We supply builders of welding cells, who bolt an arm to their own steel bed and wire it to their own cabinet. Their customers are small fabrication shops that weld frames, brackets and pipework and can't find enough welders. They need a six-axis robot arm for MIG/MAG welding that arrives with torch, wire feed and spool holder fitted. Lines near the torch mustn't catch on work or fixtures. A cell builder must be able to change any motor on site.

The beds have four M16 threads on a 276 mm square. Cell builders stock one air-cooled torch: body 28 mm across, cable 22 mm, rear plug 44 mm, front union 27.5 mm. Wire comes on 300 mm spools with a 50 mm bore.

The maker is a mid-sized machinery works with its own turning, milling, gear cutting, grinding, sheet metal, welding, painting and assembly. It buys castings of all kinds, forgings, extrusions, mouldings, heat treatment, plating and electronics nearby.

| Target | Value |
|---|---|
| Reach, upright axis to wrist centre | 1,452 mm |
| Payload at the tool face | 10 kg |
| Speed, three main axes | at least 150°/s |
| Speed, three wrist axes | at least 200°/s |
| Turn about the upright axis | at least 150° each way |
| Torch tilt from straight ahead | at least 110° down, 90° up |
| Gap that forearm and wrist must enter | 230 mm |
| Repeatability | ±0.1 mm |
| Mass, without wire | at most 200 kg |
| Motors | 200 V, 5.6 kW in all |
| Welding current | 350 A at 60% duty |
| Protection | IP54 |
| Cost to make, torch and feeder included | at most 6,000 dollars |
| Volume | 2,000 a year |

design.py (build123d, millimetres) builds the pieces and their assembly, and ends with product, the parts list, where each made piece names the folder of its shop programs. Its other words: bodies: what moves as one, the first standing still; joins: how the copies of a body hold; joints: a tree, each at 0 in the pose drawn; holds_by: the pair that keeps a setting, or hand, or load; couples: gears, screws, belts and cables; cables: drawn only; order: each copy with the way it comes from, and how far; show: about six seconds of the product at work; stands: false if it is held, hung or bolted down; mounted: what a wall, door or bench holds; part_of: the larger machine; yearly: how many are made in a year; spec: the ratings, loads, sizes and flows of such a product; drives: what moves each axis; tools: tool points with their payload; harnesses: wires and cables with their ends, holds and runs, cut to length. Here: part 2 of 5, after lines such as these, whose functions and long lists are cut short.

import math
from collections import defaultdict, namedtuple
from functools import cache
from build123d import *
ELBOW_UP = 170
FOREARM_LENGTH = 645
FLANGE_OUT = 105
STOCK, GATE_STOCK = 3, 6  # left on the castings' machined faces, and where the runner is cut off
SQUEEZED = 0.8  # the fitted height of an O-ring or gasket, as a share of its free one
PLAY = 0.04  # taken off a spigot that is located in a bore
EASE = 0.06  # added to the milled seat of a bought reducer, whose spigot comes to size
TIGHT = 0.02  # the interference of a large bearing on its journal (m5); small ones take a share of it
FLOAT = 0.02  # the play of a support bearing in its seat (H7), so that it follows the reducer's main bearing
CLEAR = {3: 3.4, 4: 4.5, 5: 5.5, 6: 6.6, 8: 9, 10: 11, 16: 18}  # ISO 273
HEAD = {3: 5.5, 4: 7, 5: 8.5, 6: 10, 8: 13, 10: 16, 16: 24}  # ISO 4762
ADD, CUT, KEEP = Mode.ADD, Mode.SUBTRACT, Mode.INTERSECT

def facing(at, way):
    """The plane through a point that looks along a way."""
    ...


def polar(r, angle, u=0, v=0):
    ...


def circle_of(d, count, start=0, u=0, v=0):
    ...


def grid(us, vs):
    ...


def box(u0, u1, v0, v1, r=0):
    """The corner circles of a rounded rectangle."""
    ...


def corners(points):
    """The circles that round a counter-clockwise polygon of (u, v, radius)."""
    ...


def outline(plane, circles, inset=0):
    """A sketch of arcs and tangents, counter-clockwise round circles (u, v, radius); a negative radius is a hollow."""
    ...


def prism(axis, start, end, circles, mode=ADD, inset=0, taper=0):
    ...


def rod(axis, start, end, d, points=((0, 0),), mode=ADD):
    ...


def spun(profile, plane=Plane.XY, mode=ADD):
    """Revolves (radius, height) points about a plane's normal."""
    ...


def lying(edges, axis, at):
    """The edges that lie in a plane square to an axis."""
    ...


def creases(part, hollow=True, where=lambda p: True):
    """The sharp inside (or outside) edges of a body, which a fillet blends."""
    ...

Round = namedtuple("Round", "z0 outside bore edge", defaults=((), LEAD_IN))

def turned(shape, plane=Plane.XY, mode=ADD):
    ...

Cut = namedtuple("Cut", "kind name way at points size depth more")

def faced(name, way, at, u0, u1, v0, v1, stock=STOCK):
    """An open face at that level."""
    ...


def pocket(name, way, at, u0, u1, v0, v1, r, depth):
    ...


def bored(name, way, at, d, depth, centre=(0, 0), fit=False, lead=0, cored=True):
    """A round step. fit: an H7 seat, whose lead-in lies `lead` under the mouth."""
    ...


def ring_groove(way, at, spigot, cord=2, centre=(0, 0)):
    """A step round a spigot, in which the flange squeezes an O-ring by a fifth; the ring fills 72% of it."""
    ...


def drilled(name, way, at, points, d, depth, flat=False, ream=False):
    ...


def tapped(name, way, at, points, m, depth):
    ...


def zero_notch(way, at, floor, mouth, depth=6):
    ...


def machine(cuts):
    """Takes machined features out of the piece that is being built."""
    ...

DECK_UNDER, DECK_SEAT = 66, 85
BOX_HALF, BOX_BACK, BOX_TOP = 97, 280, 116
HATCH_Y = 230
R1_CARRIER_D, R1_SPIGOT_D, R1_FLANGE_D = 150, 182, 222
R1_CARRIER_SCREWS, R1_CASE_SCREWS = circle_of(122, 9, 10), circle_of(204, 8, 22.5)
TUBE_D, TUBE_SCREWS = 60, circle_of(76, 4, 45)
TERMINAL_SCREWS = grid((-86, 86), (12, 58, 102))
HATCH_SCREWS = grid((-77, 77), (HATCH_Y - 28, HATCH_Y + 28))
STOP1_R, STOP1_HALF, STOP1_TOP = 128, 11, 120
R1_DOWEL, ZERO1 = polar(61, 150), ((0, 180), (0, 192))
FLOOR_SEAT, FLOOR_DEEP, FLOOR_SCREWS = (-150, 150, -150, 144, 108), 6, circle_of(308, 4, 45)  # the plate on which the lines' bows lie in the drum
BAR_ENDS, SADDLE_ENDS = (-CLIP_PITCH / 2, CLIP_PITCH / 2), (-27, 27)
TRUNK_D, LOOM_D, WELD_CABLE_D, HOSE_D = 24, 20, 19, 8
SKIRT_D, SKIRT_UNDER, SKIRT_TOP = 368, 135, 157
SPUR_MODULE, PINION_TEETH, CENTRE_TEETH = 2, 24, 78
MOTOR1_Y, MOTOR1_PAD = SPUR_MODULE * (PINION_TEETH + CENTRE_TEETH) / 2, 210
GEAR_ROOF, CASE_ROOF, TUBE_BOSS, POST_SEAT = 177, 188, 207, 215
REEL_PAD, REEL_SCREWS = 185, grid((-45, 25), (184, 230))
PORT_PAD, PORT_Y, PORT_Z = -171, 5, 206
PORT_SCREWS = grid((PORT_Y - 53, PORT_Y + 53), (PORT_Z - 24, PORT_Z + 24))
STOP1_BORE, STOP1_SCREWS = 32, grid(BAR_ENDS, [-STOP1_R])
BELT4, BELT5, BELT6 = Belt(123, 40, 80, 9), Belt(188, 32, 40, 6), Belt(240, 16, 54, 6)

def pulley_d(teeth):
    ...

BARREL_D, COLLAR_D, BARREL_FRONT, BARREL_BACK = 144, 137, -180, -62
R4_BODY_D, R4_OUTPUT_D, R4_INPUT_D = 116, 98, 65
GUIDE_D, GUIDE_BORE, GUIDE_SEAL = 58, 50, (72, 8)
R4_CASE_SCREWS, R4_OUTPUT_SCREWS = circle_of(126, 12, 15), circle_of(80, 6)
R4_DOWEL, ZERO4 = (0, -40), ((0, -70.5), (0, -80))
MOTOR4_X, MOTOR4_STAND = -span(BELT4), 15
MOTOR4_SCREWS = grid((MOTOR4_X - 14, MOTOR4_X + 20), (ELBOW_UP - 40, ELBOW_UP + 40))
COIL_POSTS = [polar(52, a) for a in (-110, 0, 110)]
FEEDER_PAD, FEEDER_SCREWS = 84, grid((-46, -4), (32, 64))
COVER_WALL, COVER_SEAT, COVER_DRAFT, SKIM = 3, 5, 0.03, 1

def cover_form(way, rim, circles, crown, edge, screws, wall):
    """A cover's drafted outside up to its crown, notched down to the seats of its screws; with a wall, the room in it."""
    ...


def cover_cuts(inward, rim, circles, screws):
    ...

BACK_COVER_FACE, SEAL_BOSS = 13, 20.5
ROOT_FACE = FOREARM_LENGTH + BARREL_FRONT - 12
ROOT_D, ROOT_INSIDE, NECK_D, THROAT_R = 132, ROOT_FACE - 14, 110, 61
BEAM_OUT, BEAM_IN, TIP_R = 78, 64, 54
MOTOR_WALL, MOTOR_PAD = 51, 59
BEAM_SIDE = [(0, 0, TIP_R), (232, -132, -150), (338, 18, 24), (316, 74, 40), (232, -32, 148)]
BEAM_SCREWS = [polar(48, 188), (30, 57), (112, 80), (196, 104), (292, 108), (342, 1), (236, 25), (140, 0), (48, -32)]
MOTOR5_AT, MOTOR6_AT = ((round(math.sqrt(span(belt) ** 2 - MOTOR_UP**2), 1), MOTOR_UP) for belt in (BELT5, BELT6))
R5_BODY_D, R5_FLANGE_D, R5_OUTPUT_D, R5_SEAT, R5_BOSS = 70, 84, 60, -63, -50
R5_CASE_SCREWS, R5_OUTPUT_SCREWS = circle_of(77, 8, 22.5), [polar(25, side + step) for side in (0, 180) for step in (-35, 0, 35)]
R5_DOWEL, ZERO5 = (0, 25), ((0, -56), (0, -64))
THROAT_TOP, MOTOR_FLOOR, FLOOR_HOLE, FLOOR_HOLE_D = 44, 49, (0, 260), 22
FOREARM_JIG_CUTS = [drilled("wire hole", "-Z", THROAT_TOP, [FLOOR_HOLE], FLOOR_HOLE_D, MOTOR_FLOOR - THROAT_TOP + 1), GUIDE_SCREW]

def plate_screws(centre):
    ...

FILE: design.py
FOREARM_CUTS = [
    faced("root face", "+Y", ROOT_FACE, -70, 70, -70, 70, GATE_STOCK),
    bored("output seat", "+Y", ROOT_FACE, R4_OUTPUT_D + EASE, 4, fit=True, cored=False),
    bored("cable way", "+Y", ROOT_FACE - 4, GUIDE_D + 0.1, 15, fit=True),
    Cut("back", "screw face", "+Y", ROOT_INSIDE, [(0, 0)], 93, 4, {"through": GUIDE_D}),
    drilled("root screws", "+Y", ROOT_FACE - 4, R4_OUTPUT_SCREWS, CLEAR[6], 11),
    drilled("root dowel", "+Y", ROOT_FACE - 4, [R4_DOWEL], 6, 11, ream=True),
    zero_notch("+Y", ROOT_FACE - 2, *ZERO4),
    faced("right cover face", "-X", -BEAM_OUT, -60, 376, -60, 122),
    bored("reducer 5 room", "-X", -BEAM_OUT, R5_FLANGE_D + 1, BEAM_OUT + R5_SEAT),
    bored("reducer 5 seat", "-X", R5_SEAT, R5_BODY_D, 14, fit=True),
    Cut("line", "bearing seat", "-X", BEAM_IN, [(0, 0)], 65 + FLOAT, 8, {}),  # bored across the fork, in line with that seat
    tapped("reducer 5 screws", "-X", R5_SEAT, R5_CASE_SCREWS, 3, 8),
    pocket("motor 5 pad", "-X", -MOTOR_PAD - STOCK, MOTOR5_AT[0] - 38, MOTOR5_AT[0] + 38, MOTOR5_AT[1] - 23, MOTOR5_AT[1] + 23, 5.5, STOCK),
    tapped("motor 5 plate screws", "-X", -MOTOR_PAD, plate_screws(MOTOR5_AT), 4, 10),
    tapped("right cover screws", "-X", -BEAM_OUT, BEAM_SCREWS, 4, 8.5),
    faced("left cover face", "+X", BEAM_OUT, -60, 376, -60, 122),
    zero_notch("+X", BEAM_OUT, *ZERO5, BEAM_OUT - BEAM_IN + 0.5),
    bored("pulley room", "+X", BEAM_OUT, 78, 7, cored=False),
    bored("bearing way", "+X", BEAM_OUT - 7, 64.6, 8, fit=True),
    pocket("motor 6 pad", "+X", MOTOR_PAD + STOCK, MOTOR6_AT[0] - 38, MOTOR6_AT[0] + 38, MOTOR6_AT[1] - 23, MOTOR6_AT[1] + 23, 5.5, STOCK),
    tapped("motor 6 plate screws", "+X", MOTOR_PAD, plate_screws(MOTOR6_AT), 4, 10),
    tapped("left cover screws", "+X", BEAM_OUT, BEAM_SCREWS[1:], 4, 8.5),
    Cut("tap", "tip screw", "+X", BEAM_OUT, BEAM_SCREWS[:1], 4, 8.5, {"reach": BEAM_OUT - BEAM_IN + 1}),  # drilled through to the beam's inner face
]


@cache
def forearm_skin():
    with BuildPart() as skin:
        prism("X", -BEAM_OUT - STOCK, BEAM_OUT + STOCK, BEAM_SIDE)
        prism("Z", -80, 140, corners([(-BEAM_IN, -80, 0), (BEAM_IN, -80, 0), (BEAM_IN, 118, 40), (MOTOR_WALL, 150, 40), (MOTOR_WALL, 180, 16), (-MOTOR_WALL, 180, 16), (-MOTOR_WALL, 150, 40), (-BEAM_IN, 118, 40)]), CUT)
        fillet(creases(skin.part, False, lambda p: abs(p.X) < BEAM_OUT), 3)
        with BuildPart():  # the throat round the torch cable
            prism("Y", 200, 388, [(0, 0, THROAT_R), (THROAT_R - 16, 44, 16), (-THROAT_R + 16, 44, 16)])
            fillet(lying(edges(), "Y", 388), 5)
        fillet(creases(skin.part, where=lambda p: p.Y > 201), 10)
        with BuildPart(mode=CUT):  # its mouth
            prism("X", -BEAM_OUT, BEAM_OUT, corners([(180, -70, 0), (306, -70, 0), (296, -47, 8), (231, -33, 26), (212, 30, 0), (180, 30, 0)]))
            prism("X", -BEAM_OUT, BEAM_OUT, BEAM_SIDE, CUT)
        rod("Z", 70, 91, 12, grid((-70.5, 70.5), [108]))  # pads for the machining fixture
        prism("Y", 426, ROOT_FACE - 2, box(-19, 19, -73, -45, 3))  # zeroing blocks
        prism("X", BEAM_IN, BEAM_OUT + STOCK, box(-7, 7, -TIP_R - 4, 8 - TIP_R, 2))
        rod("Y", 370, ROOT_FACE, NECK_D)
        with BuildPart():
            rod("Y", ROOT_INSIDE, ROOT_FACE + STOCK, ROOT_D)
            fillet(lying(edges(), "Y", ROOT_INSIDE), 3)
        for angle in (30, 90, 150):  # ribs of the neck
            prism("Y", 376, ROOT_INSIDE + 4, [(*polar(53, angle), 7), (*polar(-53, angle), 7)])
        spun([(0, 0), (TIP_R - 4, 0), (TIP_R - 7, BEAM_IN + R5_BOSS + 1), (0, BEAM_IN + R5_BOSS + 1)], facing((-BEAM_IN - 1, 0, 0), "+X"))
    return skin.part


@cache
def forearm_rooms():
    with BuildPart() as room:
        prism("Y", 170, 376, [(0, -3, MOTOR_WALL + 1), (MOTOR_WALL - 9, THROAT_TOP - 8, 8), (-MOTOR_WALL + 9, THROAT_TOP - 8, 8)])
        rod("Y", 370, ROOT_INSIDE - STOCK, 96)
        prism("X", -MOTOR_WALL, MOTOR_WALL, corners([(186, MOTOR_FLOOR, 4), (349, MOTOR_FLOOR, 4), (349, 108, 34), (222, 109, 60), (186, 100, 4)]))
        for side, (y, z), (wy, wz) in ((-1, MOTOR5_AT, MOTOR6_AT), (1, MOTOR6_AT, MOTOR5_AT)):
            with BuildPart():  # belt room
                prism("X", side * (MOTOR_PAD + 2), side * (BEAM_OUT + 20), BEAM_SIDE, inset=5)
                prism("Z", -80, 140, corners([(-BEAM_IN - 8.6, -80, 0), (BEAM_IN + 8.6, -80, 0), (BEAM_IN + 8.6, 120, 40), (MOTOR_WALL, 172, 0), (-MOTOR_WALL, 172, 0), (-BEAM_IN - 8.6, 120, 40)]), CUT)
                rod("X", side * MOTOR_PAD, side * (BEAM_OUT + STOCK + 1), 11, BEAM_SCREWS, CUT)
            prism("X", side * 40, side * 70, box(y - 23, y + 23, z - 21.5, z + 21.5, 3))
            prism("X", side * 40, side * 70, box(y - side * 20 - 9, y - side * 20 + 9, z - 7, z + 7, 1))
            prism("X", side * 40, side * 70, box(wy - 24 + side * 14, wy + 24 + side * 14, wz - 20, wz + 20, 8))  # hand hole for the plugs
    return [room.part]


def make_forearm():
    with BuildPart() as forearm:
        add(forearm_skin())
        add(forearm_rooms(), mode=CUT)
        machine(FOREARM_CUTS + FOREARM_JIG_CUTS)
    return forearm.part


# The beam covers are die castings on the forearm's origin; they are deepest over the wrist.
BEAM_COVER_DEEP, BEAM_COVER_SLOPE, BEAM_COVER_WALL = 21, 1.2, 2.5
BEAM_CROWN = Plane((BEAM_OUT + BEAM_COVER_DEEP, 0, 0), z_dir=(*polar(1, BEAM_COVER_SLOPE), 0))


def beam_cover_cuts(side):
    return cover_cuts("-X" if side > 0 else "+X", side * BEAM_OUT, BEAM_SIDE, BEAM_SCREWS)


@cache
def beam_cover_form(wall):
    return cover_form("+X", BEAM_OUT, BEAM_SIDE, BEAM_CROWN, 12, BEAM_SCREWS, wall)


def make_left_cover():
    with BuildPart() as cover:
        add(beam_cover_form(0))
        add(beam_cover_form(BEAM_COVER_WALL), mode=CUT)
        machine(beam_cover_cuts(1))
    return cover.part


def make_right_cover():
    with BuildPart() as cover:
        add(make_left_cover())
        mirror(about=Plane.YZ, mode=Mode.REPLACE)
    return cover.part


# ---------------------------------------------------------------- wrist housing (origin: the wrist's centre; the flange toward -z)
WRIST_UNDER, WRIST_TOP = -82, -45
WRIST_HALF, WRIST_FRONT, DOME_TOP = 61, 57, -41
CHEEK5_OUT, CHEEK5_IN, CHEEK6_IN, CHEEK6_OUT, CHEEK6_TOP = -48, -25, 22.5, 61.5, 43
FLANGE_D, FLANGE_BORE = 75, 44
WRIST_MODULE, SIDE_TEETH, RING_TEETH, SIDE_SHIFT = 1, 12, 72, 0.3
SIDE_X = WRIST_MODULE * (SIDE_TEETH + RING_TEETH) / 2
ROLLER_TOP, SIDE_BEARING, SEAL_CORD = WRIST_UNDER + 13, -32, 1.5
ROLLER_NIP = 0.15  # the crossed roller bearing is 12.9 to 13 wide, so the plate always bears on its ring
WRIST_FACE, GEAR_ROOM_TOP, CHEEK5_SCREWS = WRIST_UNDER + ROLLER_NIP, ROLLER_TOP + 14.5, CHEEK5_IN - 2
PLATE6_SCREWS = grid((-53, 53), (-24, 24)) + grid((-28, 28), (-50.5, 50.5))
ZERO6 = (0, WRIST_FRONT - 1), (0, WRIST_FRONT + 6)
DRIVER_WAY = 5  # through the far cheek, in line with each screw of reducer 5's output, and plugged flush
TRUNNION_SCREWS = grid((-18.5, 18.5), (-6, 6))
WRIST_PLUGS, GEAR_ROOM_PLUGS, PLUG_BOSS, PLUG_FACE = [(SIDE_X - 5, -7)], grid((-30, 30), [-58]), 17, -WRIST_FRONT - 1
WRIST_CUTS = [
    faced("underside", "-Z", WRIST_FACE, -70, 70, -66, 66, GATE_STOCK),
    bored("bearing seat", "-Z", WRIST_FACE, 100, ROLLER_TOP - WRIST_FACE, fit=True, lead=SEAL_CORD * SQUEEZED - ROLLER_NIP),
    ring_groove("-Z", WRIST_UNDER, 100, SEAL_CORD),
    bored("gear room", "-Z", ROLLER_TOP - 1, 88, GEAR_ROOM_TOP - ROLLER_TOP + 1),
    drilled("pinion room", "-Z", ROLLER_TOP - 1, [(SIDE_X, 0)], 15.5, GEAR_ROOM_TOP - ROLLER_TOP + 1, flat=True),
    bored("seal seat", "-Z", GEAR_ROOM_TOP, 62, 5.5, fit=True),
    bored("sleeve way", "-Z", ROLLER_TOP + 20, 52, 5),
    bored("cable way", "-Z", ROLLER_TOP + 25, FLANGE_BORE, 17),
    tapped("plate screws", "-Z", WRIST_FACE, PLATE6_SCREWS, 4, 11),
    zero_notch("-Z", WRIST_FACE, *ZERO6),
    faced("reducer face", "-X", CHEEK5_OUT, -58, 58, -TIP_R - 1, 50, 13),
    bored("output seat", "-X", CHEEK5_OUT, R5_OUTPUT_D, 3, fit=True, cored=False),
    drilled("output screws", "-X", CHEEK5_OUT + 3, R5_OUTPUT_SCREWS, CLEAR[4], 21),
    drilled("output dowel", "-X", CHEEK5_OUT + 3, [R5_DOWEL], 4, 6, ream=True),
    faced("trunnion face", "+X", CHEEK6_OUT, -42, 42, -84, 46),
    bored("trunnion seat", "+X", CHEEK6_OUT, 22, 12, fit=True, lead=SEAL_CORD * SQUEEZED, cored=False),
    ring_groove("+X", CHEEK6_OUT, 22, SEAL_CORD),
    drilled("driver ways", "+X", CHEEK6_OUT, R5_OUTPUT_SCREWS, DRIVER_WAY, CHEEK6_OUT - CHEEK6_IN + 1),
    tapped("trunnion screws", "+X", CHEEK6_OUT, TRUNNION_SCREWS, 3, 8),
    tapped("spacer screw", "+X", CHEEK6_OUT, [(0, SIDE_BEARING + 10)], 4, 12),
    zero_notch("+X", CHEEK6_OUT, *ZERO5, 3),
    pocket("screw face", "+Z", 46, CHEEK5_SCREWS, CHEEK5_SCREWS + 24, -58, 58, 11, 65),
    bored("bevel room", "+Z", CHEEK6_TOP, 32, CHEEK6_TOP + 18, (SIDE_X, 0), fit=True, cored=False),
    bored("side bearing seat", "+Z", -18, 19 - TIGHT / 2, -18 - SIDE_BEARING, (SIDE_X, 0), fit=True, cored=False),
    drilled("needle bearing seat", "+Z", SIDE_BEARING, [(SIDE_X, 0)], 14 - 2 * TIGHT, 24, ream=True),
    tapped("grease port", "-Y", -36, WRIST_PLUGS, 6, 24),
    tapped("grease plugs", "-Y", PLUG_FACE, GEAR_ROOM_PLUGS, 6, 28),
]


def wrist_plan(left=WRIST_HALF):
    return corners([(x, y, 14) for x, y in ((-44, -WRIST_FRONT), (44, -WRIST_FRONT), (left, -38), (left, 38), (44, WRIST_FRONT), (-44, WRIST_FRONT), (-WRIST_HALF, 38), (-WRIST_HALF, -38))])


@cache
def wrist_skin():
    with BuildPart() as skin:
        with BuildSketch(Plane.XZ):
            with BuildLine():
                dome = TangentArc((0, DOME_TOP), (100, -78), tangent=(1, 0))
                Polyline(dome @ 1, (100, -90), (0, -90), dome @ 0)
            make_face()
        revolve(axis=Axis.Z)
        for inner, outer, side in ((CHEEK5_IN, -70, [(0, 0, 45), (-32, -82, 6), (32, -82, 6)]), (CHEEK6_IN, 72, corners([(-36, -88, 5), (36, -88, 5), (36, 24, 10), (21, CHEEK6_TOP, 6), (-21, CHEEK6_TOP, 6), (-36, 24, 10)]))):
            with BuildPart():
                prism("X", inner, outer, side)
                fillet(lying(edges(), "X", inner) + lying(edges(), "X", outer), 4)
        fillet(creases(skin.part), 12)
        prism("Z", WRIST_UNDER - STOCK, 60, wrist_plan(CHEEK6_OUT + STOCK), KEEP)
        fillet(creases(skin.part, False, lambda p: p.Z > WRIST_UNDER), 4)
        prism("X", -70, CHEEK5_OUT - STOCK, box(-70, 70, 1 - TIP_R, 70), CUT)
        with BuildPart():  # stop rib
            prism("Y", -41, -30, [(51, -58, 6), (51, 8, 6)])
            fillet(lying(edges(), "Y", -41), 3)
        with BuildPart():  # bosses of the grease plugs
            rod("Y", PLUG_FACE, -34, PLUG_BOSS, GEAR_ROOM_PLUGS)
            fillet(lying(edges(), "Y", PLUG_FACE), 3)
    return skin.part


def make_wrist_housing():
    with BuildPart() as housing:
        add(wrist_skin())
        machine(WRIST_CUTS)
    return housing.part


# ---------------------------------------------------------------- gears, shafts and tubes (axis z)
Gear = namedtuple("Gear", "module teeth z0 z1 shift backlash")
Pulley = namedtuple("Pulley", "teeth bore wide hub_d hub_long screw nose", defaults=(0,))
GROOVE_D, GROOVE_DEEP = 2, 1.2  # HTD 3M groove


def tip_d(gear):
    return gear.module * (gear.teeth + 2 + 2 * gear.shift)


def half_tooth(r, module, teeth, shift, backlash):
    """Half the angle, in radians, that a 20 degree involute tooth takes at a radius."""
    pressure = math.radians(20)
    roll = math.acos(min(1, module * teeth / 2 * math.cos(pressure) / r))
    return (math.pi / 2 + 2 * shift * math.tan(pressure) - backlash / module) / teeth + math.tan(pressure) - pressure - math.tan(roll) + roll


def hobbed(gear):
    """Cuts the gaps of a spur gear, which has a tooth on +x."""
    tip, step = tip_d(gear) / 2 + 0.1, 360 / gear.teeth
    root = tip - 0.1 - 2.25 * gear.module
    flank = [(r, math.degrees(half_tooth(r, gear.module, gear.teeth, gear.shift, gear.backlash))) for r in (root + (tip - root) * k / 5 for k in range(6))]
    with BuildSketch(Plane.XY.offset(gear.z0), mode=Mode.PRIVATE) as gap:
        with BuildLine():
            a = Spline(*[polar(r, half) for r, half in flank])
            b = Spline(*[polar(r, step - half) for r, half in flank])
            Line(a @ 0, b @ 0)
            Polyline(a @ 1, polar(tip + gear.module, step / 2), b @ 1)
        make_face()
    tool = extrude(gap.sketch, gear.z1 - gear.z0, dir=(0, 0, 1), mode=Mode.PRIVATE)
    with PolarLocations(0, gear.teeth):
        add(tool, mode=CUT)


PINION_GEAR = Gear(SPUR_MODULE, PINION_TEETH, 160, 176, 0, 0.1)
PINION = Round(160, [(tip_d(PINION_GEAR), 176), (40, MOTOR1_PAD - 6)], [(30, 169), (22, MOTOR1_PAD - 6)])
PINION_KEYWAY = 6, 13.8  # DIN 6885 for a 22 mm shaft
CENTRE_GEAR_TEETH = Gear(SPUR_MODULE, CENTRE_TEETH, 161, 175, 0, 0.1)
CENTRE_GEAR = Round(161, [(tip_d(CENTRE_GEAR_TEETH), 175), (75, GEAR_ROOF), (70 + TIGHT, GEAR_ROOF + 9.5)], [(74, 165), (63, GEAR_ROOF + 9.5)])
CENTRE_GEAR_SCREWS = circle_of(106, 6)
CENTRE_GEAR_CUTS = [drilled("counterbores", "+Z", 175, CENTRE_GEAR_SCREWS, 10, 5.5, flat=True), drilled("screw holes", "+Z", 169.5, CENTRE_GEAR_SCREWS, CLEAR[5], 9, flat=True)]
CABLE_TUBE = Round(DECK_UNDER - 5, [(90, DECK_UNDER), (TUBE_D - PLAY, 204)], [(54, 204)], 1)
CABLE_TUBE_CUTS = [drilled("screw holes", "-Z", DECK_UNDER - 5, TUBE_SCREWS, CLEAR[5], 6)]
TUBE_LINER = Round(CABLE_TUBE.z0 - 2, [(54.1, 204), (59, 209)], [(50, 209)], 0.6)
STOP_PIN = Round(STOP1_TOP - 30, [(20, SKIRT_UNDER), (STOP1_BORE - 0.2, CASE_ROOF), (56, CASE_ROOF + 6)], edge=1)
STOP_PIN_CUTS = [drilled("screw holes", "+Z", CASE_ROOF + 6, grid(BAR_ENDS, [0]), CLEAR[5], 7)]
# The guide tube turns with the forearm and runs right through the elbow, so the torch cable has a bore of its own outside the belt room.
# Here z is the elbow's y, and -y points up. The bore lies low, and the thick wall over it has a groove for the wrist motors' four cables, bonded into a band.
# On the waist at the groove's end they gather, turn through a right angle and coil round it in a drum: axis 4 bends them and doesn't twist them.
BAND_THICK, BAND_GROOVE, BAND_TURN, BORE_DROP = 3.8, 20, 24, 2.5
GUIDE_FRONT, GUIDE_BACK, GROOVE_FLOOR = ROOT_INSIDE - FOREARM_LENGTH, SEAL_BOSS + 2.5, 24
COIL_STAND, COIL_D, COIL_Y, COIL_RISE, COIL_RIM = 45, 128, -4, 7, 7
COIL_FLOOR = BARREL_BACK + COIL_STAND + 5
GUIDE_TUBE = Round(GUIDE_FRONT, [(GUIDE_D, GUIDE_BACK)])
WAIST_D, WAIST_ENDS = 2 * (GROOVE_FLOOR + BORE_DROP) - 0.2, (COIL_Y - BAND_TURN, BACK_COVER_FACE - COVER_WALL)
GUIDE_TUBE_CUTS = [
    Cut("notch", "cable groove", "-Y", -GUIDE_D / 2, [(0, COIL_Y - BAND_TURN), (0, GUIDE_FRONT - 10)], BAND_GROOVE, GUIDE_D / 2 - GROOVE_FLOOR, {}),
    *[Cut("lead_in", "mouth", way, at, [(0, BORE_DROP)], GUIDE_BORE, 1, {"fit": True, "lead": 0}) for way, at in (("-Z", GUIDE_FRONT), ("+Z", GUIDE_BACK))],
]
BAND_SLEEVE = Round(BARREL_FRONT + 10, [(GUIDE_D + 0.5, WAIST_ENDS[0])], [(GUIDE_D - 0.04, WAIST_ENDS[0])], 0)
COIL_DRUM = Round(BARREL_BACK + COIL_STAND, [(COIL_D + 5, COIL_RIM)], [(68, COIL_FLOOR), (COIL_D, COIL_RIM)])
COIL_DRUM_CUTS = [
    pocket("outlet", "+Z", COIL_RIM, -74, -50, 1, 40, 5.5, COIL_RIM - COIL_FLOOR),
    drilled("counterbores", "+Z", COIL_FLOOR, COIL_POSTS, 8.5, 2.5, flat=True),
    drilled("screw holes", "+Z", COIL_FLOOR - 2.5, COIL_POSTS, CLEAR[4], 3),
    drilled("tie hole", "+Z", COIL_FLOOR, [(7 - COIL_D / 2, -2)], CLEAR[4], 6),
]
SIDE_GEAR = Gear(WRIST_MODULE, SIDE_TEETH, -66.5, -56.5, SIDE_SHIFT, 0.06)
SIDE_SHAFT = Round(SIDE_GEAR.z0, [(tip_d(SIDE_GEAR), SIDE_GEAR.z1), (10 - 0.01, SIDE_BEARING), (8 + TIGHT / 4, -6.5)], edge=0.3)
SIDE_SHAFT_CUTS = [pocket("flat", "+X", 4, -9, 9, -19.5, 0, 3.5, 0.8), tapped("end screw", "+Z", -6.5, [(0, 0)], 3, 9)]
BEARING_SPACER = Round(SIDE_BEARING + 6, [(19 - PLAY, -18.5)], [(15.5, -18.5)], 0.3)
# The ring gear is screwed to the flange and has 0.12 mm of backlash, more than its runout takes. The scissor gear lies loose on it, and three springs turn it on to the pinion's other flank.
# They hold 2.7 N m, more than a torch and its cable ask, and follow runout and wear with nothing to set. The shimmed bevel pair leaves 0.02 / (15 x 6) = 0.8 arcmin at the flange.
RING_GEAR_TEETH, MESH_PLAY, SHIM = Gear(WRIST_MODULE, RING_TEETH, -67, -61, -SIDE_SHIFT, 0.06), 0.02, 0.3
SCISSOR_TEETH = RING_GEAR_TEETH._replace(z0=RING_GEAR_TEETH.z1, z1=RING_GEAR_TEETH.z1 + 3)
RING_GEAR_WIDE = RING_GEAR_TEETH.z1 - RING_GEAR_TEETH.z0
RING_GEAR_TURN = math.degrees((SIDE_GEAR.backlash + RING_GEAR_TEETH.backlash - MESH_PLAY) / (WRIST_MODULE * RING_TEETH))
RING_GEAR = Round(RING_GEAR_TEETH.z0, [(tip_d(RING_GEAR_TEETH), RING_GEAR_TEETH.z1)], [(50, RING_GEAR_TEETH.z1)], 0.3)
RING_SCREWS = circle_of(59, 6)
Spring = namedtuple("Spring", "wire outer active_coils free_length fitted_length")
GEAR_SPRING = Spring(0.7, 3.8, 8, 14, 11)  # 31 N
SPRING_ANGLES, SPRING_R, SPRING_SLOT, SPRING_SLOT_END, SPRING_PIN = (30, 150, 270), 29, 4, 6.5, 3

SPRING_SEAT = -SPRING_SLOT_END - math.sqrt(SPRING_SLOT**2 - GEAR_SPRING.outer**2) / 2


def in_slot(angle, along):
    return polar(along, angle + 90, *polar(SPRING_R, angle))


RING_GEAR_CUTS = [
    drilled("screw holes", "+Z", RING_GEAR_TEETH.z1, RING_SCREWS, CLEAR[3], RING_GEAR_WIDE + 1),
    *[Cut("notch", "spring slot", "+Z", RING_GEAR_TEETH.z1, [in_slot(a, end * SPRING_SLOT_END) for end in (-1, 1)], SPRING_SLOT, SPRING_SLOT, {}) for a in SPRING_ANGLES],
]
SPRING_PINS = [in_slot(a - 2 * RING_GEAR_TURN, SPRING_SEAT + GEAR_SPRING.fitted_length + SPRING_PIN / 2) for a in SPRING_ANGLES]
SCISSOR_GEAR = Round(SCISSOR_TEETH.z0, [(tip_d(SCISSOR_TEETH), SCISSOR_TEETH.z1)], [(50, SCISSOR_TEETH.z1)], 0.3)
SCISSOR_GEAR_CUTS = [drilled("bush holes", "+Z", SCISSOR_TEETH.z1, RING_SCREWS, 5, 4), drilled("pin holes", "+Z", SCISSOR_TEETH.z1, SPRING_PINS, SPRING_PIN, 4)]
GEAR_BUSH = Round(SCISSOR_TEETH.z0, [(4.5, SCISSOR_TEETH.z1 + 0.1), (7, SCISSOR_TEETH.z1 + 1)], [(3.1, SCISSOR_TEETH.z1 + 1)], 0.1)  # the screws clamp through these, past the scissor gear
CROSS_BEARING, TRUNNION_END = 59, 72.5
TRUNNION = Round(CROSS_BEARING - 1, [(22 - PLAY, CHEEK6_OUT), (50 + TIGHT, BEAM_IN + 7), (54, TRUNNION_END)], [(16 - TIGHT / 2, 64), (14, TRUNNION_END - 5), (16 - TIGHT / 2, TRUNNION_END)], 0.3)
TRUNNION_CUTS = [drilled("counterbores", "+Z", TRUNNION_END, TRUNNION_SCREWS, 6, 3.5, flat=True), drilled("screw holes", "+Z", TRUNNION_END - 3.5, TRUNNION_SCREWS, CLEAR[3], 8)]
MOTOR4_PULLEY, PULLEY4 = Pulley(BELT4.driver, 14, 10, 43, 9, 4), Pulley(BELT4.driven, R4_INPUT_D, 10, 82, 8, 4)
MOTOR5_PULLEY, PULLEY5 = Pulley(BELT5.driver, 8, 8, 34, 8, 3), Pulley(BELT5.driven, 10, 8, 42, 8, 4)
MOTOR6_PULLEY, PULLEY6 = Pulley(BELT6.driver, 8, 8, 20, 8, 3, 1.5), Pulley(BELT6.driven, 8, 8, 55, 8, 4, 1.5)
PULLEY_NOSE_D, PULLEY_FLANGE = 10.5, 0.8  # belt 6 has a long span, so each of its pulleys has a second flange staked on to its nose
STAKED_NOSE = [(PULLEY_NOSE_D - 0.3, -PULLEY_FLANGE - 0.3), (PULLEY_NOSE_D + 0.4, -PULLEY_FLANGE)]


def pulley_blank(p, staked=False):
    """Teeth from z = 0, then the flange that guides the belt, and the hub."""
    end = p.wide + p.hub_long
    boss = [(min(p.hub_d, p.bore + 14), end)] if p.hub_d > p.bore + 20 else []
    nose = STAKED_NOSE * staked + [(PULLEY_NOSE_D, 0)] if p.nose else []
    return Round(-p.nose, [*nose, (pulley_d(p.teeth), p.wide), (p.hub_d, p.wide + 1.5 if boss else end), *boss], [(p.bore, end)], 0.3)


def pulley_screw(p):
    r = pulley_blank(p).outside[-1][0] / 2
    return tapped("set screw", "+X", r, [(0, p.wide + p.hub_long - 3.3)], p.screw, r - p.bore / 2 + 2.5)


def make_pulley(p, staked=True):
    with BuildPart() as pulley:
        turned(pulley_blank(p, staked))
        root = pulley_d(p.teeth) / 2 - GROOVE_DEEP + GROOVE_D / 2
        groove = prism("Z", 0, p.wide, [(root, 0, GROOVE_D / 2), (root + 1.5, 0, GROOVE_D / 2)], Mode.PRIVATE)
        with PolarLocations(0, p.teeth):
            add(groove, mode=CUT)
        machine([pulley_screw(p)])
    return pulley.part


def make_pulley_flange(p):
    return make_ring(PULLEY_NOSE_D + PLAY, p.hub_d, PULLEY_FLANGE)


def make_pinion():
    with BuildPart() as pinion:
        turned(PINION)
        hobbed(PINION_GEAR)
        wide, deep = PINION_KEYWAY
        prism("Z", PINION.z0, MOTOR1_PAD, box(0, deep, -wide / 2, wide / 2), CUT)
    return pinion.part


def make_centre_gear():
    with BuildPart() as gear:
        turned(CENTRE_GEAR)
        machine(CENTRE_GEAR_CUTS)
        hobbed(CENTRE_GEAR_TEETH)
    return gear.part


def make_cable_tube():
    with BuildPart() as tube:
        turned(CABLE_TUBE)
        machine(CABLE_TUBE_CUTS)
    return tube.part


def make_tube_liner():
    with BuildPart() as liner:
        turned(TUBE_LINER)
    return liner.part


def make_stop_pin():
    with BuildPart() as pin:
        turned(STOP_PIN)
        machine(STOP_PIN_CUTS)
    return pin.part


def make_guide_tube():
    with BuildPart() as tube:
        turned(GUIDE_TUBE)
        rod("Z", GUIDE_FRONT, GUIDE_BACK, GUIDE_BORE, [(0, BORE_DROP)], CUT)
        turned(Round(WAIST_ENDS[0], [(2 * GUIDE_D, WAIST_ENDS[1])], [(WAIST_D, WAIST_ENDS[1])], 0), Plane((0, BORE_DROP, 0)), CUT)
        machine(GUIDE_TUBE_CUTS)
    return tube.part


def make_band_sleeve():
    with BuildPart() as sleeve:
        turned(BAND_SLEEVE)
    return sleeve.part


def make_coil_drum():
    with BuildPart() as drum:
        turned(COIL_DRUM)
        machine(COIL_DRUM_CUTS)
    return drum.part


def make_side_shaft():
    with BuildPart() as shaft:
        turned(SIDE_SHAFT)
        machine(SIDE_SHAFT_CUTS)
        hobbed(SIDE_GEAR)
    return shaft.part


def make_bearing_spacer():
    with BuildPart() as spacer:
        turned(BEARING_SPACER)
    return spacer.part


def make_ring_gear():
    with BuildPart() as gear:
        turned(RING_GEAR)
        machine(RING_GEAR_CUTS)
        hobbed(RING_GEAR_TEETH)
    return gear.part


def make_scissor_gear():
    with BuildPart() as gear:
        turned(SCISSOR_GEAR)
        machine(SCISSOR_GEAR_CUTS)
        hobbed(SCISSOR_TEETH)
    return gear.part


def make_gear_bush():
    with BuildPart() as bush:
        turned(GEAR_BUSH)
    return bush.part


def make_gear_spring():
    with BuildPart() as spring:
        rod("Z", 0, GEAR_SPRING.fitted_length, GEAR_SPRING.outer)
        rod("Z", 0, GEAR_SPRING.fitted_length, GEAR_SPRING.outer - 2 * GEAR_SPRING.wire, mode=CUT)
    return spring.part


def make_trunnion():
    with BuildPart() as trunnion:
        turned(TRUNNION)
        machine(TRUNNION_CUTS)
    return trunnion.part


# ---------------------------------------------------------------- flange and torch holder (on the wrist's origin)
TOOL_CIRCLE = 63
TOOL_SCREWS, TOOL_DOWEL = circle_of(TOOL_CIRCLE, 6), [polar(TOOL_CIRCLE / 2, 30)]
RING_SHIM = 0.2  # it fills the gap under the clamp ring inside the screws, so that they clamp the bearing and leave the ring gear flat
FLANGE = Round(-FLANGE_OUT, [(FLANGE_D, WRIST_UNDER), (70, ROLLER_TOP - RING_SHIM), (50 - PLAY, WRIST_TOP)], [(50, 3 - FLANGE_OUT), (FLANGE_BORE, WRIST_TOP)])
FLANGE_CUTS = [
    tapped("tool screws", "-Z", -FLANGE_OUT, TOOL_SCREWS, 4, 10),
    drilled("dowel hole", "-Z", -FLANGE_OUT, TOOL_DOWEL, 4, 8, ream=True),
    zero_notch("-Z", -FLANGE_OUT, (0, FLANGE_D / 2), (0, FLANGE_D / 2 + 6)),
    tapped("gear screws", "+Z", ROLLER_TOP - RING_SHIM, RING_SCREWS, 3, 7),
]
DISC_UNDER = -FLANGE_OUT - 4
INSULATING_DISC = Round(DISC_UNDER - 2, [(37.9, DISC_UNDER), (FLANGE_D, -FLANGE_OUT), (49.9, 2.5 - FLANGE_OUT)], [(32, 2.5 - FLANGE_OUT)], 0.3)
INSULATING_DISC_CUTS = [drilled("bush holes", "+Z", -FLANGE_OUT, TOOL_SCREWS, 5.6, 5), drilled("dowel hole", "+Z", -FLANGE_OUT, TOOL_DOWEL, CLEAR[4], 5)]
MOUNT_COLLAR, CLAMP_TOP, CLAMP_UNDER, MOUNT_D, TORCH_D = -122, -183, -213, 54, 28
CLAMP_SCREWS, CLAMP_GAP, CAP_THICK = grid((-20, 20), [(CLAMP_TOP + CLAMP_UNDER) / 2]), 1, 21
GUARD_SCREWS = grid([-10], (CLAMP_UNDER + 7, CLAMP_TOP - 7))
TORCH_MOUNT = Round(CLAMP_UNDER, [(MOUNT_D, MOUNT_COLLAR), (FLANGE_D, DISC_UNDER)], [(TORCH_D, CLAMP_TOP), (38, DISC_UNDER)])
BUSH_SEAT, CUP_BORE = MOUNT_COLLAR - 1.5, 7.3
INSULATING_BUSH = Round(BUSH_SEAT - 6.5, [(8.8, MOUNT_COLLAR), (5.5, DISC_UNDER + 2)], [(CUP_BORE, BUSH_SEAT), (4.2, DISC_UNDER + 2)], 0.2)
TORCH_MOUNT_CUTS = [
    drilled("bush holes", "+Z", DISC_UNDER, TOOL_SCREWS, 5.6, 14),
    drilled("dowel hole", "+Z", DISC_UNDER, TOOL_DOWEL, 4, 6, ream=True),
    pocket("window", "-Y", -MOUNT_D / 2, -38, 38, CLAMP_TOP, MOUNT_COLLAR - 1, 9, MOUNT_D / 2 + 4),
    pocket("clamp face", "-Y", -MOUNT_D / 2, -38, 38, CLAMP_UNDER - 4, CLAMP_TOP + 4, 9, MOUNT_D / 2 + CLAMP_GAP / 2),
    tapped("clamp screws", "-Y", CLAMP_GAP / 2, CLAMP_SCREWS, 5, 10),
]
CLAMP_CAP_CUTS = [
    bored("torch seat", "+Z", CLAMP_TOP, TORCH_D, CLAMP_TOP - CLAMP_UNDER + 0.5, cored=False),
    drilled("counterbores", "-Y", -CAP_THICK, CLAMP_SCREWS, 9.5, 9, flat=True),
    drilled("screw holes", "-Y", 9 - CAP_THICK, CLAMP_SCREWS, CLEAR[5], 12),
    tapped("guard screws", "-Y", -CAP_THICK, GUARD_SCREWS, 4, 7),
]
CAP_OUTLINE = corners([(-MOUNT_D / 2, -CAP_THICK, 2), (MOUNT_D / 2, -CAP_THICK, 2), (MOUNT_D / 2, -CLAMP_GAP / 2, 1), (-MOUNT_D / 2, -CLAMP_GAP / 2, 1)])
# The guard over the collision switch's plug and leads: its section, the room in it, and its sloped ends seen from the front and from the side.
SWITCH_PLUG, GUARD_WALL, GUARD_SEAT = (-35.5, -22), 3, -CAP_THICK - 3
GUARD_HULL, GUARD_ROOM = [(-29, -1, 3), (*SWITCH_PLUG, 12.5), (-4, -24, 3)], [(*SWITCH_PLUG, 9.5), (-8, -5, 9.5)]
GUARD_FRONT = corners([(-23, -250, 6), (10, -250, 6), (10, -131, 6), (-30, -131, 6), (-52, -153, 6), (-52, -221, 6)])
GUARD_SIDE = corners([(-23, -250, 6), (10, -250, 6), (10, -131, 6), (-24, -131, 6), (-38, -145, 6), (-38, -235, 6)])
TORCH_GUARD_CUTS = [
    drilled("counterbores", "-Y", GUARD_SEAT - 6, GUARD_SCREWS, 8.5, 6, flat=True),
    drilled("screw holes", "-Y", GUARD_SEAT, GUARD_SCREWS, CLEAR[4], 4),
]


def make_flange():
    with BuildPart() as flange:
        turned(FLANGE)
        machine(FLANGE_CUTS)
    return flange.part


def make_insulating_disc():
    with BuildPart() as disc:
        turned(INSULATING_DISC)
        machine(INSULATING_DISC_CUTS)
    return disc.part


def make_insulating_bush():
    with BuildPart() as bush:
        turned(INSULATING_BUSH)
    return bush.part


def make_torch_mount():
    with BuildPart() as mount:
        turned(TORCH_MOUNT)
        machine(TORCH_MOUNT_CUTS)
    return mount.part


def make_clamp_cap():
    with BuildPart() as cap:
        prism("Z", CLAMP_UNDER, CLAMP_TOP, CAP_OUTLINE)
        machine(CLAMP_CAP_CUTS)
    return cap.part


def make_torch_guard():
    with BuildPart() as guard:
        under = CLAMP_UNDER - 0.5
        prism("Z", under - 50, MOUNT_COLLAR, GUARD_HULL)
        prism("Y", -60, 20, GUARD_FRONT, KEEP)
        prism("X", -60, 20, GUARD_SIDE, KEEP)
        with BuildPart(mode=CUT):
            prism("Z", under - 50, MOUNT_COLLAR, GUARD_ROOM)
            prism("Y", -60, 20, GUARD_FRONT, KEEP, inset=GUARD_WALL)
            prism("X", -60, 20, GUARD_SIDE, KEEP, inset=GUARD_WALL)
        prism("Z", under, MOUNT_COLLAR, box(-MOUNT_D / 2 - 0.3, 60, -CAP_THICK, 60), CUT)  # it sits on the clamp cap's front
        prism("Z", under - 50, under, box(-22, 60, -22, 60, 12), CUT)  # and stands clear of the shock sensor
        machine(TORCH_GUARD_CUTS)
    return guard.part


# ---------------------------------------------------------------- plates (flat on z = 0)
# holes: (diameter, centres); windows: outlines; cuts: what is drilled, tapped or bored after the laser.
Plate = namedtuple("Plate", "thick outline holes windows cuts", defaults=((), (), ()))


def slots(points, d, travel):
    return [[(u - travel, v, d / 2), (u + travel, v, d / 2)] for u, v in points]


def cut_from_sheet(plate):
    prism("Z", 0, plate.thick, plate.outline) if len(plate.outline) > 1 else rod("Z", 0, plate.thick, 2 * plate.outline[0][2])
    for d, points in plate.holes:
        rod("Z", 0, plate.thick, d, points, CUT)
    for window in plate.windows:
        prism("Z", 0, plate.thick, window, CUT)


@cache
def make_plate(name):
    with BuildPart() as plate:
        cut_from_sheet(PLATES[name])
        machine(PLATES[name].cuts)
    return plate.part


SOCKET_X, SOCKET_Z, SOCKET_DEEP, SOCKET_SCREWS = (-51, 11), 58, 12, grid((-16, 16), (-41.5, 41.5))  # heavy-duty housing size 10B, 57 wide over its levers
WELD_SOCKET_AT, GAS_INLET_AT, AIR_INLET_AT, EARTH_AT = (60, 29), (63, 61), (63, 89), (-20, 96)
WELD_SOCKET, GAS_INLET = (24, 18, 34, 13), (16, 22, 24, 8)  # 70-95 mm2 welding socket to EN 60974-12, 8 mm push-in coupling
WELD_SOCKET_NECK = 12  # half the square neck by which the plate takes the twist of locking a plug
BOARD_LONG, BOARD_WIDE, BOARD_THICK, BOARD_SCREWS = 128, 56, 1.6, grid((-59, 0, 59), (-23, 23))
CELL_AT = (24, -10)
TONGUE, TIE_BAR_HALF = 12, [(29, -7, 5), (29, 7, 5), (7, 7, 2), (7, 17, 1), (10, 17, 1), (10, 21, 2)]
SADDLE_HALF, SADDLE_WIDE, SADDLE_THICK, SADDLE_ROUND = 34, 10, 1.5, 6
CUSHION_HALF, CUSHION_HIGH, CUSHION_LONG, CUSHION_WAYS = 19, 25, 18, [(-6, WELD_CABLE_D), (11.5, HOSE_D)]
RISER_HALF, TERMINAL_THICK, MOTOR4_THICK = 10, 4, 6
GASKET_THICK, GASKET_FITTED, GASKET_WIDE = 1, SQUEEZED, 12
SPONGE_THICK, SPONGE_FITTED = 2, 1.2  # the terminal box's sheet lids lie on closed-cell EPDM, which stays squeezed between their screws
LIMITER_BORE, LIMITER_D = 5.3, 9  # a steel ring in each hole of these gaskets sets the squeeze and takes the screw's preload
PORT_WAYS = [(-26, LOOM_D, 30), (7.5, WELD_CABLE_D, 24), (32, HOSE_D, 13)]  # place, line and hole
PORT_NOTCHES = [c for u, _, hole in PORT_WAYS for c in ((u - hole / 2 - 0.3, 0, 0), (u, 0, -hole / 2), (u + hole / 2 + 0.3, 0, 0))]
PLATES = {
    "Terminal plate": Plate(TERMINAL_THICK, box(-95, 95, 3, BOX_TOP - 3, 6), [(CLEAR[5], TERMINAL_SCREWS), (16.2, [GAS_INLET_AT, AIR_INLET_AT])],
                            [box(x - 17.5, x + 17.5, SOCKET_Z - 32.5, SOCKET_Z + 32.5, 3) for x in SOCKET_X] + [box(*[at + side * (WELD_SOCKET_NECK + 0.15) for at in WELD_SOCKET_AT for side in (-1, 1)], 4)],
                            [tapped("socket and earth screws", "+Z", TERMINAL_THICK, [(x + u, SOCKET_Z + v) for x in SOCKET_X for u, v in SOCKET_SCREWS] + [EARTH_AT], 4, 6)]),
    "Floor plate": Plate(2, [(u, v, r - 1) for u, v, r in box(*FLOOR_SEAT)], [(CLEAR[4], FLOOR_SCREWS)]),
    "Battery hatch": Plate(2, box(-86, 86, -38, 38, 6), [(CLEAR[4], [(x, y - HATCH_Y) for x, y in HATCH_SCREWS])], cuts=[drilled("standoff holes", "+Z", 2, BOARD_SCREWS, 5.4, 3)]),
    "Port plate": Plate(3, [(-61, 0, 0), *PORT_NOTCHES, (61, 0, 0), (54, 27, 7), (-54, 27, 7)], [(CLEAR[5], [(y - PORT_Y, z - PORT_Z) for y, z in PORT_SCREWS if z > PORT_Z])]),  # one of two halves
    "Tie bar": Plate(2, corners(TIE_BAR_HALF + [(-u, v, r) for u, v, r in TIE_BAR_HALF[::-1]]), [(CLEAR[5], grid(BAR_ENDS, [0]))]),
    "Saddle plate": Plate(2, box(-SADDLE_HALF, SADDLE_HALF, -CUSHION_LONG / 2, CUSHION_LONG / 2, 5), [(CLEAR[5], grid(SADDLE_ENDS, [0]))]),
    "Riser bar": Plate(4, box(-31, 31, -RISER_HALF, RISER_HALF, 8), [(CLEAR[8], grid(BAR_ENDS, [0]))]),
    "Motor 4 plate": Plate(MOTOR4_THICK, box(-32, 32, -48, 48, 7), [(50.3, [(0, 0)])], slots([(x - MOTOR4_X, z - ELBOW_UP) for x, z in MOTOR4_SCREWS], CLEAR[4], 2), [tapped("motor screws", "+Z", MOTOR4_THICK, circle_of(70, 4, 45), 5, 8)]),
    "Wrist motor plate": Plate(3, box(-36, 36, -22, 22, 5), [(30.3, [(0, 0)])], slots(plate_screws((0, 0)), CLEAR[4], 1.5), [tapped("motor screws", "+Z", 3, circle_of(46, 4, 45), 3, 4.5)]),
    "Clamp ring": Plate(2, [(0, 0, 39)], [(50.4, [(0, 0)]), (CLEAR[3], RING_SCREWS)]),
    "Bearing plate": Plate(8, wrist_plan(), [(87, [(0, 0)])], cuts=[bored("seal seat", "-Z", 0, 95, 5.5, fit=True), bored("clamping lip", "-Z", 5.5, 90, 3), zero_notch("-Z", 0, *ZERO6, 8.5),
                                                                       drilled("counterbores", "-Z", 0, PLATE6_SCREWS, 8, 4.5, flat=True), drilled("screw holes", "-Z", 4.5, PLATE6_SCREWS, CLEAR[4], 4)]),
    "Cover gasket": Plate(GASKET_THICK, BEAM_SIDE, [(CLEAR[4], BEAM_SCREWS)], [[(u, v, r - GASKET_WIDE) for u, v, r in BEAM_SIDE]]),
}
PLATES["Terminal gasket"] = Plate(SPONGE_THICK, PLATES["Terminal plate"].outline, [(LIMITER_D, TERMINAL_SCREWS)], [box(-79, 79, 9.5, BOX_TOP - 9.5, 6)])
PLATES["Hatch gasket"] = Plate(SPONGE_THICK, PLATES["Battery hatch"].outline, [(LIMITER_D, PLATES["Battery hatch"].holes[0][1])], [box(-69, 69, -32, 32, 5)])

FEEDER_FEET, FOOT_INSULATION, FOOT_HOLE_D = grid((-42, 32), (110, 260)), 3, 10
SHELF_CLAMP = (-8, 200)
SHELF_CLAMP_SCREWS = tapped("saddle screws", "-Z", 0, [(SHELF_CLAMP[0] + x, SHELF_CLAMP[1]) for x in SADDLE_ENDS], 5, 7)
SHELF_THICK, SHELF_LEFT, SHELF_RIGHT, SHELF_BACK, SHELF_LIP = 5, -60, 46, 296, 34


def make_feeder_bracket():
    with BuildPart() as bracket:
        t = SHELF_THICK
        prism("X", SHELF_LEFT, SHELF_RIGHT, corners([(0, 0, 0), (SHELF_BACK + t, 0, 2 * t), (SHELF_BACK + t, SHELF_LIP, 0), (SHELF_BACK, SHELF_LIP, 0), (SHELF_BACK, t, t), (0, t, 0)]))
        rod("Z", 0, t, CLEAR[6], FEEDER_SCREWS, CUT)
        rod("Z", 0, t, FOOT_HOLE_D, FEEDER_FEET, CUT)
        machine([SHELF_CLAMP_SCREWS])
    return bracket.part


def make_saddle():
    """The strap that closes a cushion round the welding cable and the gas hose."""
    with BuildPart() as saddle:
        t, a, h = SADDLE_THICK, CUSHION_HALF, CUSHION_HIGH
        side = [(a, h, SADDLE_ROUND), (a, 0, 2 * t), (SADDLE_HALF, 0, 0), (SADDLE_HALF, t, 0), (a + t, t, t), (a + t, h + t, SADDLE_ROUND + t)]
        prism("Y", -SADDLE_WIDE / 2, SADDLE_WIDE / 2, corners(side + [(-x, z, r) for x, z, r in side[::-1]]))
        rod("Z", 0, t, CLEAR[5], grid(SADDLE_ENDS, [0]), CUT)
    return saddle.part


def make_cushion():
    """Its mouths are flared. It stands 1 mm higher until the saddle squeezes it, and is drawn as it then lies."""
    with BuildPart() as cushion:
        end = CUSHION_LONG / 2
        prism("Y", -end, end, box(-CUSHION_HALF, CUSHION_HALF, 0, CUSHION_HIGH, SADDLE_ROUND))
        for side in (-1, 1):  # beads that keep it under the saddle
            prism("Y", side * (SADDLE_WIDE / 2 + 0.2), side * end, box(-CUSHION_HALF, CUSHION_HALF, 0, CUSHION_HIGH + SADDLE_THICK, SADDLE_ROUND))
        for x, d in CUSHION_WAYS:
            spun([(0, -end), (d / 2 + 1.5, -end), (d / 2, 4 - end), (d / 2, end - 4), (d / 2 + 1.5, end), (0, end)], facing((x, 0, CUSHION_HIGH / 2), "+Y"), CUT)
    return cushion.part


# ---------------------------------------------------------------- reel holder, for a 300 mm spool (EN ISO 544 S300)
# The wire is live right back to the spool, so it meets only insulators here: hub, cover and hose post.
REEL_AT, REEL_D, REEL_HALF, REEL_WALL, REEL_HUB, REEL_PLAY = (185, 288), 316, 59, 1.8, 20, 0.2
REEL_WIDE = 2 * REEL_HALF + 4 * REEL_PLAY
REEL_NOSE = REEL_WALL + 2 * REEL_PLAY
SPOOL_BORE, SPOOL_WIDE, SPOOL_PIN_R, SPOOL_SEAT, SPOOL_NUT = 50, 103, 44.5, 6, 6.5
# The bracket's upright leans forward; its sizes count from the reel's centre, across and along it.
BRACKET_THICK, UPRIGHT_LEAN, UPRIGHT_SIDES, UPRIGHT_TOP = 6, 15, (70, 144), 162
WIRE_TANGENT, OUTLET_UP, OUTLET_TURN, REEL_PEG_R, ROOF_LONG = 112, 42, 60, 42, 90  # the wire leaves along a tangent of the spool
REEL_PEG = tapped("peg", "+Z", BRACKET_THICK, [polar(REEL_PEG_R, OUTLET_TURN, *REEL_AT)], 5, 8)
REEL_COVER_CUTS = [drilled("hub hole", "-Z", -1, [(0, 0)], REEL_HUB, 5), drilled("peg hole", "-Z", -1, [(REEL_PEG_R, 0)], 6, 5), drilled("wire outlet", "+X", REEL_D / 2 + 1, [(0, OUTLET_UP)], 24, 7)]
NIPPLE_D, NIPPLE_HEAD, NIPPLE_SEAT, POST_D, POST_SCREWS = 10, 14, -4, 20, grid((-20, 20), [0])
HOSE_POST = Round(-34, [(POST_D, 0), (52, 6), (28, 30)], [(NIPPLE_D, 30)])
HOSE_POST_CUTS = [drilled("screw holes", "+Z", 6, POST_SCREWS, CLEAR[5], 7), drilled("nipple seat", "+Z", 30, [(0, 0)], NIPPLE_HEAD, 30 - NIPPLE_SEAT, flat=True)]
NIPPLE_SCREW = tapped("set screw", "+Y", 15, [(0, 11)], 4, 10)


def upright(u, v):
    return polar(v, UPRIGHT_LEAN + 90, *polar(u, UPRIGHT_LEAN, *REEL_AT))


def reel_bracket_blank(top):
    """The bracket in the flat, as far as that height of its upright."""
    front, back = UPRIGHT_SIDES
    knee = corners([(*upright(front, top), 0), (*upright(front, 55), 30), (*upright(0, 55), 0)])[1]
    circles = [(-50, 180, 12), (60, 208, 40), (*upright(back - 50, -10), 50), (*upright(back, top), 0), (*upright(front, top), 0), knee, (*REEL_AT, 55), (40, 306, -60), (-50, 234, 12)]
    return Plate(BRACKET_THICK, circles, [(CLEAR[8], REEL_SCREWS), (CLEAR[10], [REEL_AT])])


def make_reel_bracket():
    with BuildPart() as bracket:
        t, (front, back) = BRACKET_THICK, UPRIGHT_SIDES
        cut_from_sheet(reel_bracket_blank(UPRIGHT_TOP - 3 * t))
        with BuildPart(mode=Mode.PRIVATE) as roof:
            prism("X", front, back, corners([(-4 * t, 0, 0), (0, 0, 2 * t), (0, t + ROOF_LONG, 0), (-t, t + ROOF_LONG, 0), (-t, t, t), (-4 * t, t, 0)]))
            rod("Y", -t, 0, POST_D + 0.5, [(WIRE_TANGENT, t + OUTLET_UP)], CUT)
            rod("Y", -t, 0, CLEAR[5], [(WIRE_TANGENT + u, t + OUTLET_UP) for u, _ in POST_SCREWS], CUT)
        with Locations(Location(upright(0, UPRIGHT_TOP), UPRIGHT_LEAN)):
            add(roof.part)
        machine([REEL_PEG])
    return bracket.part


def make_hose_post():
    with BuildPart() as post:
        turned(HOSE_POST)
        machine([*HOSE_POST_CUTS, NIPPLE_SCREW])
    return post.part


def make_hose_nipple():
    with BuildPart() as nipple:
        turned(Round(-22, [(NIPPLE_D - 0.2, 0), (NIPPLE_HEAD - 0.2, 28)], [(6, -19), (2.5, 6), (NIPPLE_D, 28)]))
    return nipple.part


def make_hub_axle():
    """The fixed part of the bought spool hub; its friction disc, spring and setting nut are drawn as one collar."""
    with BuildPart() as axle:
        turned(Round(0, [(REEL_HUB - REEL_PLAY, REEL_NOSE), (36, 8), (25, 70), (36, 100), (25, REEL_WIDE - REEL_NOSE), (REEL_HUB - REEL_PLAY, REEL_WIDE)]))
        rod("Z", 0, 27, 10, mode=CUT)
        rod("Z", REEL_WIDE - 22, REEL_WIDE, 10, mode=CUT)
    return axle.part


def make_spool_hub():
    with BuildPart() as hub:
        turned(Round(3, [(110, SPOOL_SEAT), (SPOOL_BORE, REEL_WIDE - 3)], [(38, 8.03), (25.1, 69.97), (42, REEL_WIDE - 3)]))
        rod("Z", SPOOL_SEAT, SPOOL_SEAT + 14, 9, [(SPOOL_PIN_R, 0)])  # drive pin
    return hub.part


def make_spool_nut():
    with BuildPart() as nut:
        turned(Round(0, [(76, SPOOL_NUT)], [(SPOOL_BORE, SPOOL_NUT)]))
        rod("Z", 0, SPOOL_NUT, 16, circle_of(84, 8), CUT)
    return nut.part


def reel_form(wall):
    with BuildPart() as form:
        spun([(0, wall), (REEL_D / 2 - 2.5 - wall, wall), (REEL_D / 2 - wall, REEL_HALF), (0, REEL_HALF)])
        fillet(lying(form.edges(), "Z", wall), 10 - wall)
    return form.part


@cache
def make_reel_cover():
    with BuildPart() as cover:
        add(reel_form(0))
        add(reel_form(REEL_WALL), mode=CUT)
        machine(REEL_COVER_CUTS)
    return cover.part


def make_battery_board():
    with BuildPart() as board:
        prism("Z", 0, BOARD_THICK, box(-BOARD_LONG / 2, BOARD_LONG / 2, -BOARD_WIDE / 2, BOARD_WIDE / 2))
        rod("Z", 0, BOARD_THICK, 3.2, BOARD_SCREWS, CUT)
        rod("Z", 0, BOARD_THICK, 2.6, [(CELL_AT[0] + way * 23.2, CELL_AT[1] - way * 6) for way in (-1, 1)], CUT)  # AA cell holder
    return board.part


# ---------------------------------------------------------------- bought servo motors (flange on z = 0, shaft toward +z, sockets toward +x)
Motor = namedtuple("Motor", "frame spigot circle screw flange stator brake encoder shaft reach label grams")
MOTOR130 = Motor(130, 110, 145, 8, 12, 108, 42, 28, 22, 40, "2 kW 6.4 N m 3000 rpm", 9200)  # 7.5 A and 52 V for 1,000 rpm: 155 V at 169 degrees a second
MOTOR100 = Motor(100, 95, 115, 8, 10, 92, 34, 22, 19, 40, "1 kW 3.2 N m", 4700)
MOTOR60 = Motor(60, 50, 70, 5, 6, 67, 28, 17, 14, 30, "400 W 1.27 N m", 1600)  # 2.5 N m at reducer 4: 0.72 for the rated torque, the rest for its seals and grease
MOTOR40 = Motor(40, 30, 46, 3, 5, 54, 26, 19, 8, 25, "100 W 0.32 N m", 640)


def motor_sockets(m):
    """The mouths of the power and the encoder socket."""
    out = m.frame / 2 + (14 if m.frame > 60 else 7)
    return (out, 0, 16 - m.stator), (out - (12 if m.frame > 60 else 0), 0, -m.stator - m.brake - m.encoder / 2)


def motor_shell(m, z0, z1):
    """The ribbed square case, with a channel down each corner for the flange screws."""
    half, notch = m.frame / 2, m.circle / 2 * math.sqrt(0.5) - HEAD[m.screw] / 2 - 1
    prism("Z", z0, z1, box(-half, half, -half, half, 2))
    with BuildSketch(Plane.XY.offset(z0), mode=Mode.PRIVATE) as channels:
        with PolarLocations(0, 4):
            add(outline(Plane.XY, box(notch, half + 9, notch, half + 9, HEAD[m.screw] / 2)))
            if m.frame > 60:
                with Locations(*[(half, k * notch / 3) for k in range(-2, 3)]):
                    Rectangle(3, 4)
    extrude(channels.sketch, z1 - z0, dir=(0, 0, 1), mode=CUT)


def motor_socket(m, which):
    x, _, z = motor_sockets(m)[which]
    if m.frame > 60:
        rod("X", m.frame / 4 + 4, x, (19, 14)[which], [(0, z)])
    else:
        prism("X", m.frame / 3, x, box(-6, 6, z - 4.5, z + 4.5, 1))


@cache
def make_stator(m):
    with BuildPart() as stator:
        motor_shell(m, -m.stator, -m.flange)
        prism("Z", -m.flange, 0, box(-m.frame / 2, m.frame / 2, -m.frame / 2, m.frame / 2, m.frame / 6 if m.frame > 60 else 3))
        turned(Round(-1, [(m.spigot - PLAY, 5 if m.frame > 60 else 2.5)]))
        motor_socket(m, 0)
        rod("Z", -m.flange, 0, CLEAR[m.screw], circle_of(m.circle, 4, 45), CUT)
        turned(Round(-m.stator, [(m.shaft + 0.06, 9 - m.stator), (m.frame / 2 + 1, -m.flange), (m.shaft * 1.3 + 0.06, 6)], edge=0), mode=CUT)
    return stator.part


@cache
def make_brake(m):
    with BuildPart() as brake:
        back = -m.stator - m.brake
        motor_shell(m, back, -m.stator)
        turned(Round(back, [(m.shaft + 1, -m.stator - 8), (m.frame * 0.6 + 1, -m.stator)], edge=0), mode=CUT)
    return brake.part


@cache
def make_encoder(m):
    with BuildPart() as encoder:
        front, half = -m.stator - m.brake, m.frame / 2 - (12 if m.frame > 60 else 0)
        rod("Z", front - m.encoder, front, min(2 * half, m.circle - HEAD[m.screw] - 2))
        fillet(lying(encoder.edges(), "Z", front - m.encoder), 3)
        motor_socket(m, 1)
        rod("Z", front - 10, front, m.frame / 2, mode=CUT)
    return encoder.part


@cache
def make_rotor(m):
    """Shaft with the code disc, the brake disc and the magnets; keyed (DIN 6885) in the large frames, with a flat in the small."""
    with BuildPart() as rotor:
        back, large = -m.stator - m.brake, m.frame > 60
        steps = [(m.frame / 2 - 2, back - 5), (m.shaft, -m.stator - 7), (m.frame * 0.6, -m.stator - 3), (m.shaft, 9.05 - m.stator), (m.frame / 2, -m.flange - 0.05), (m.shaft * 1.3, 6 if large else 3), (m.shaft - 0.01, m.reach)]
        turned(Round(back - 7, steps, edge=0.3))
        if large:
            prism("X", 0, m.shaft / 2 + 2.5, [(0, 12, 2.99), (0, m.reach - 5, 2.99)])
            rod("Z", m.reach - 18, m.reach, 6, mode=CUT)
        else:
            prism("Z", 5, m.reach, box(m.shaft / 2 - FLAT, m.shaft, -9, 9), CUT)
    return rotor.part


# ---------------------------------------------------------------- bought reducers (the case's seat on z = 0, the output toward +z)
Reducer = namedtuple("Reducer", "label case output input case_screws case_m output_screws output_m dowel grams")
Dowel = namedtuple("Dowel", "at d length proud")  # clocks a link on the output
FLAT, RING_CORD = 0.5, 2.5

REDUCER1 = Reducer(
    "hollow cycloidal reducer RV-50C 32.5:1 with main bearings and centre sleeve",
    Round(-16, [(R1_SPIGOT_D - PLAY, 0), (R1_FLANGE_D, 18), (R1_SPIGOT_D, 40)], [(R1_CARRIER_D + 0.04, -4), (166, 26), (R1_CARRIER_D + 0.04, 40)]),
    Round(-16, [(R1_CARRIER_D - PLAY, -3.95), (165, 25.95), (R1_CARRIER_D - PLAY, SKIRT_UNDER - DECK_SEAT)], [(84.06, 10), (92, 20), (66, SKIRT_UNDER - DECK_SEAT)]),
    Round(-29, [(74 - PLAY, -26), (120, -19), (84, 10.05), (91, 19.95)], [(63, 19.95)]),
    R1_CASE_SCREWS, 8, R1_CARRIER_SCREWS, 10, Dowel((R1_DOWEL[0], -R1_DOWEL[1]), 8, 20, 10), (5200, 8400, 1000))
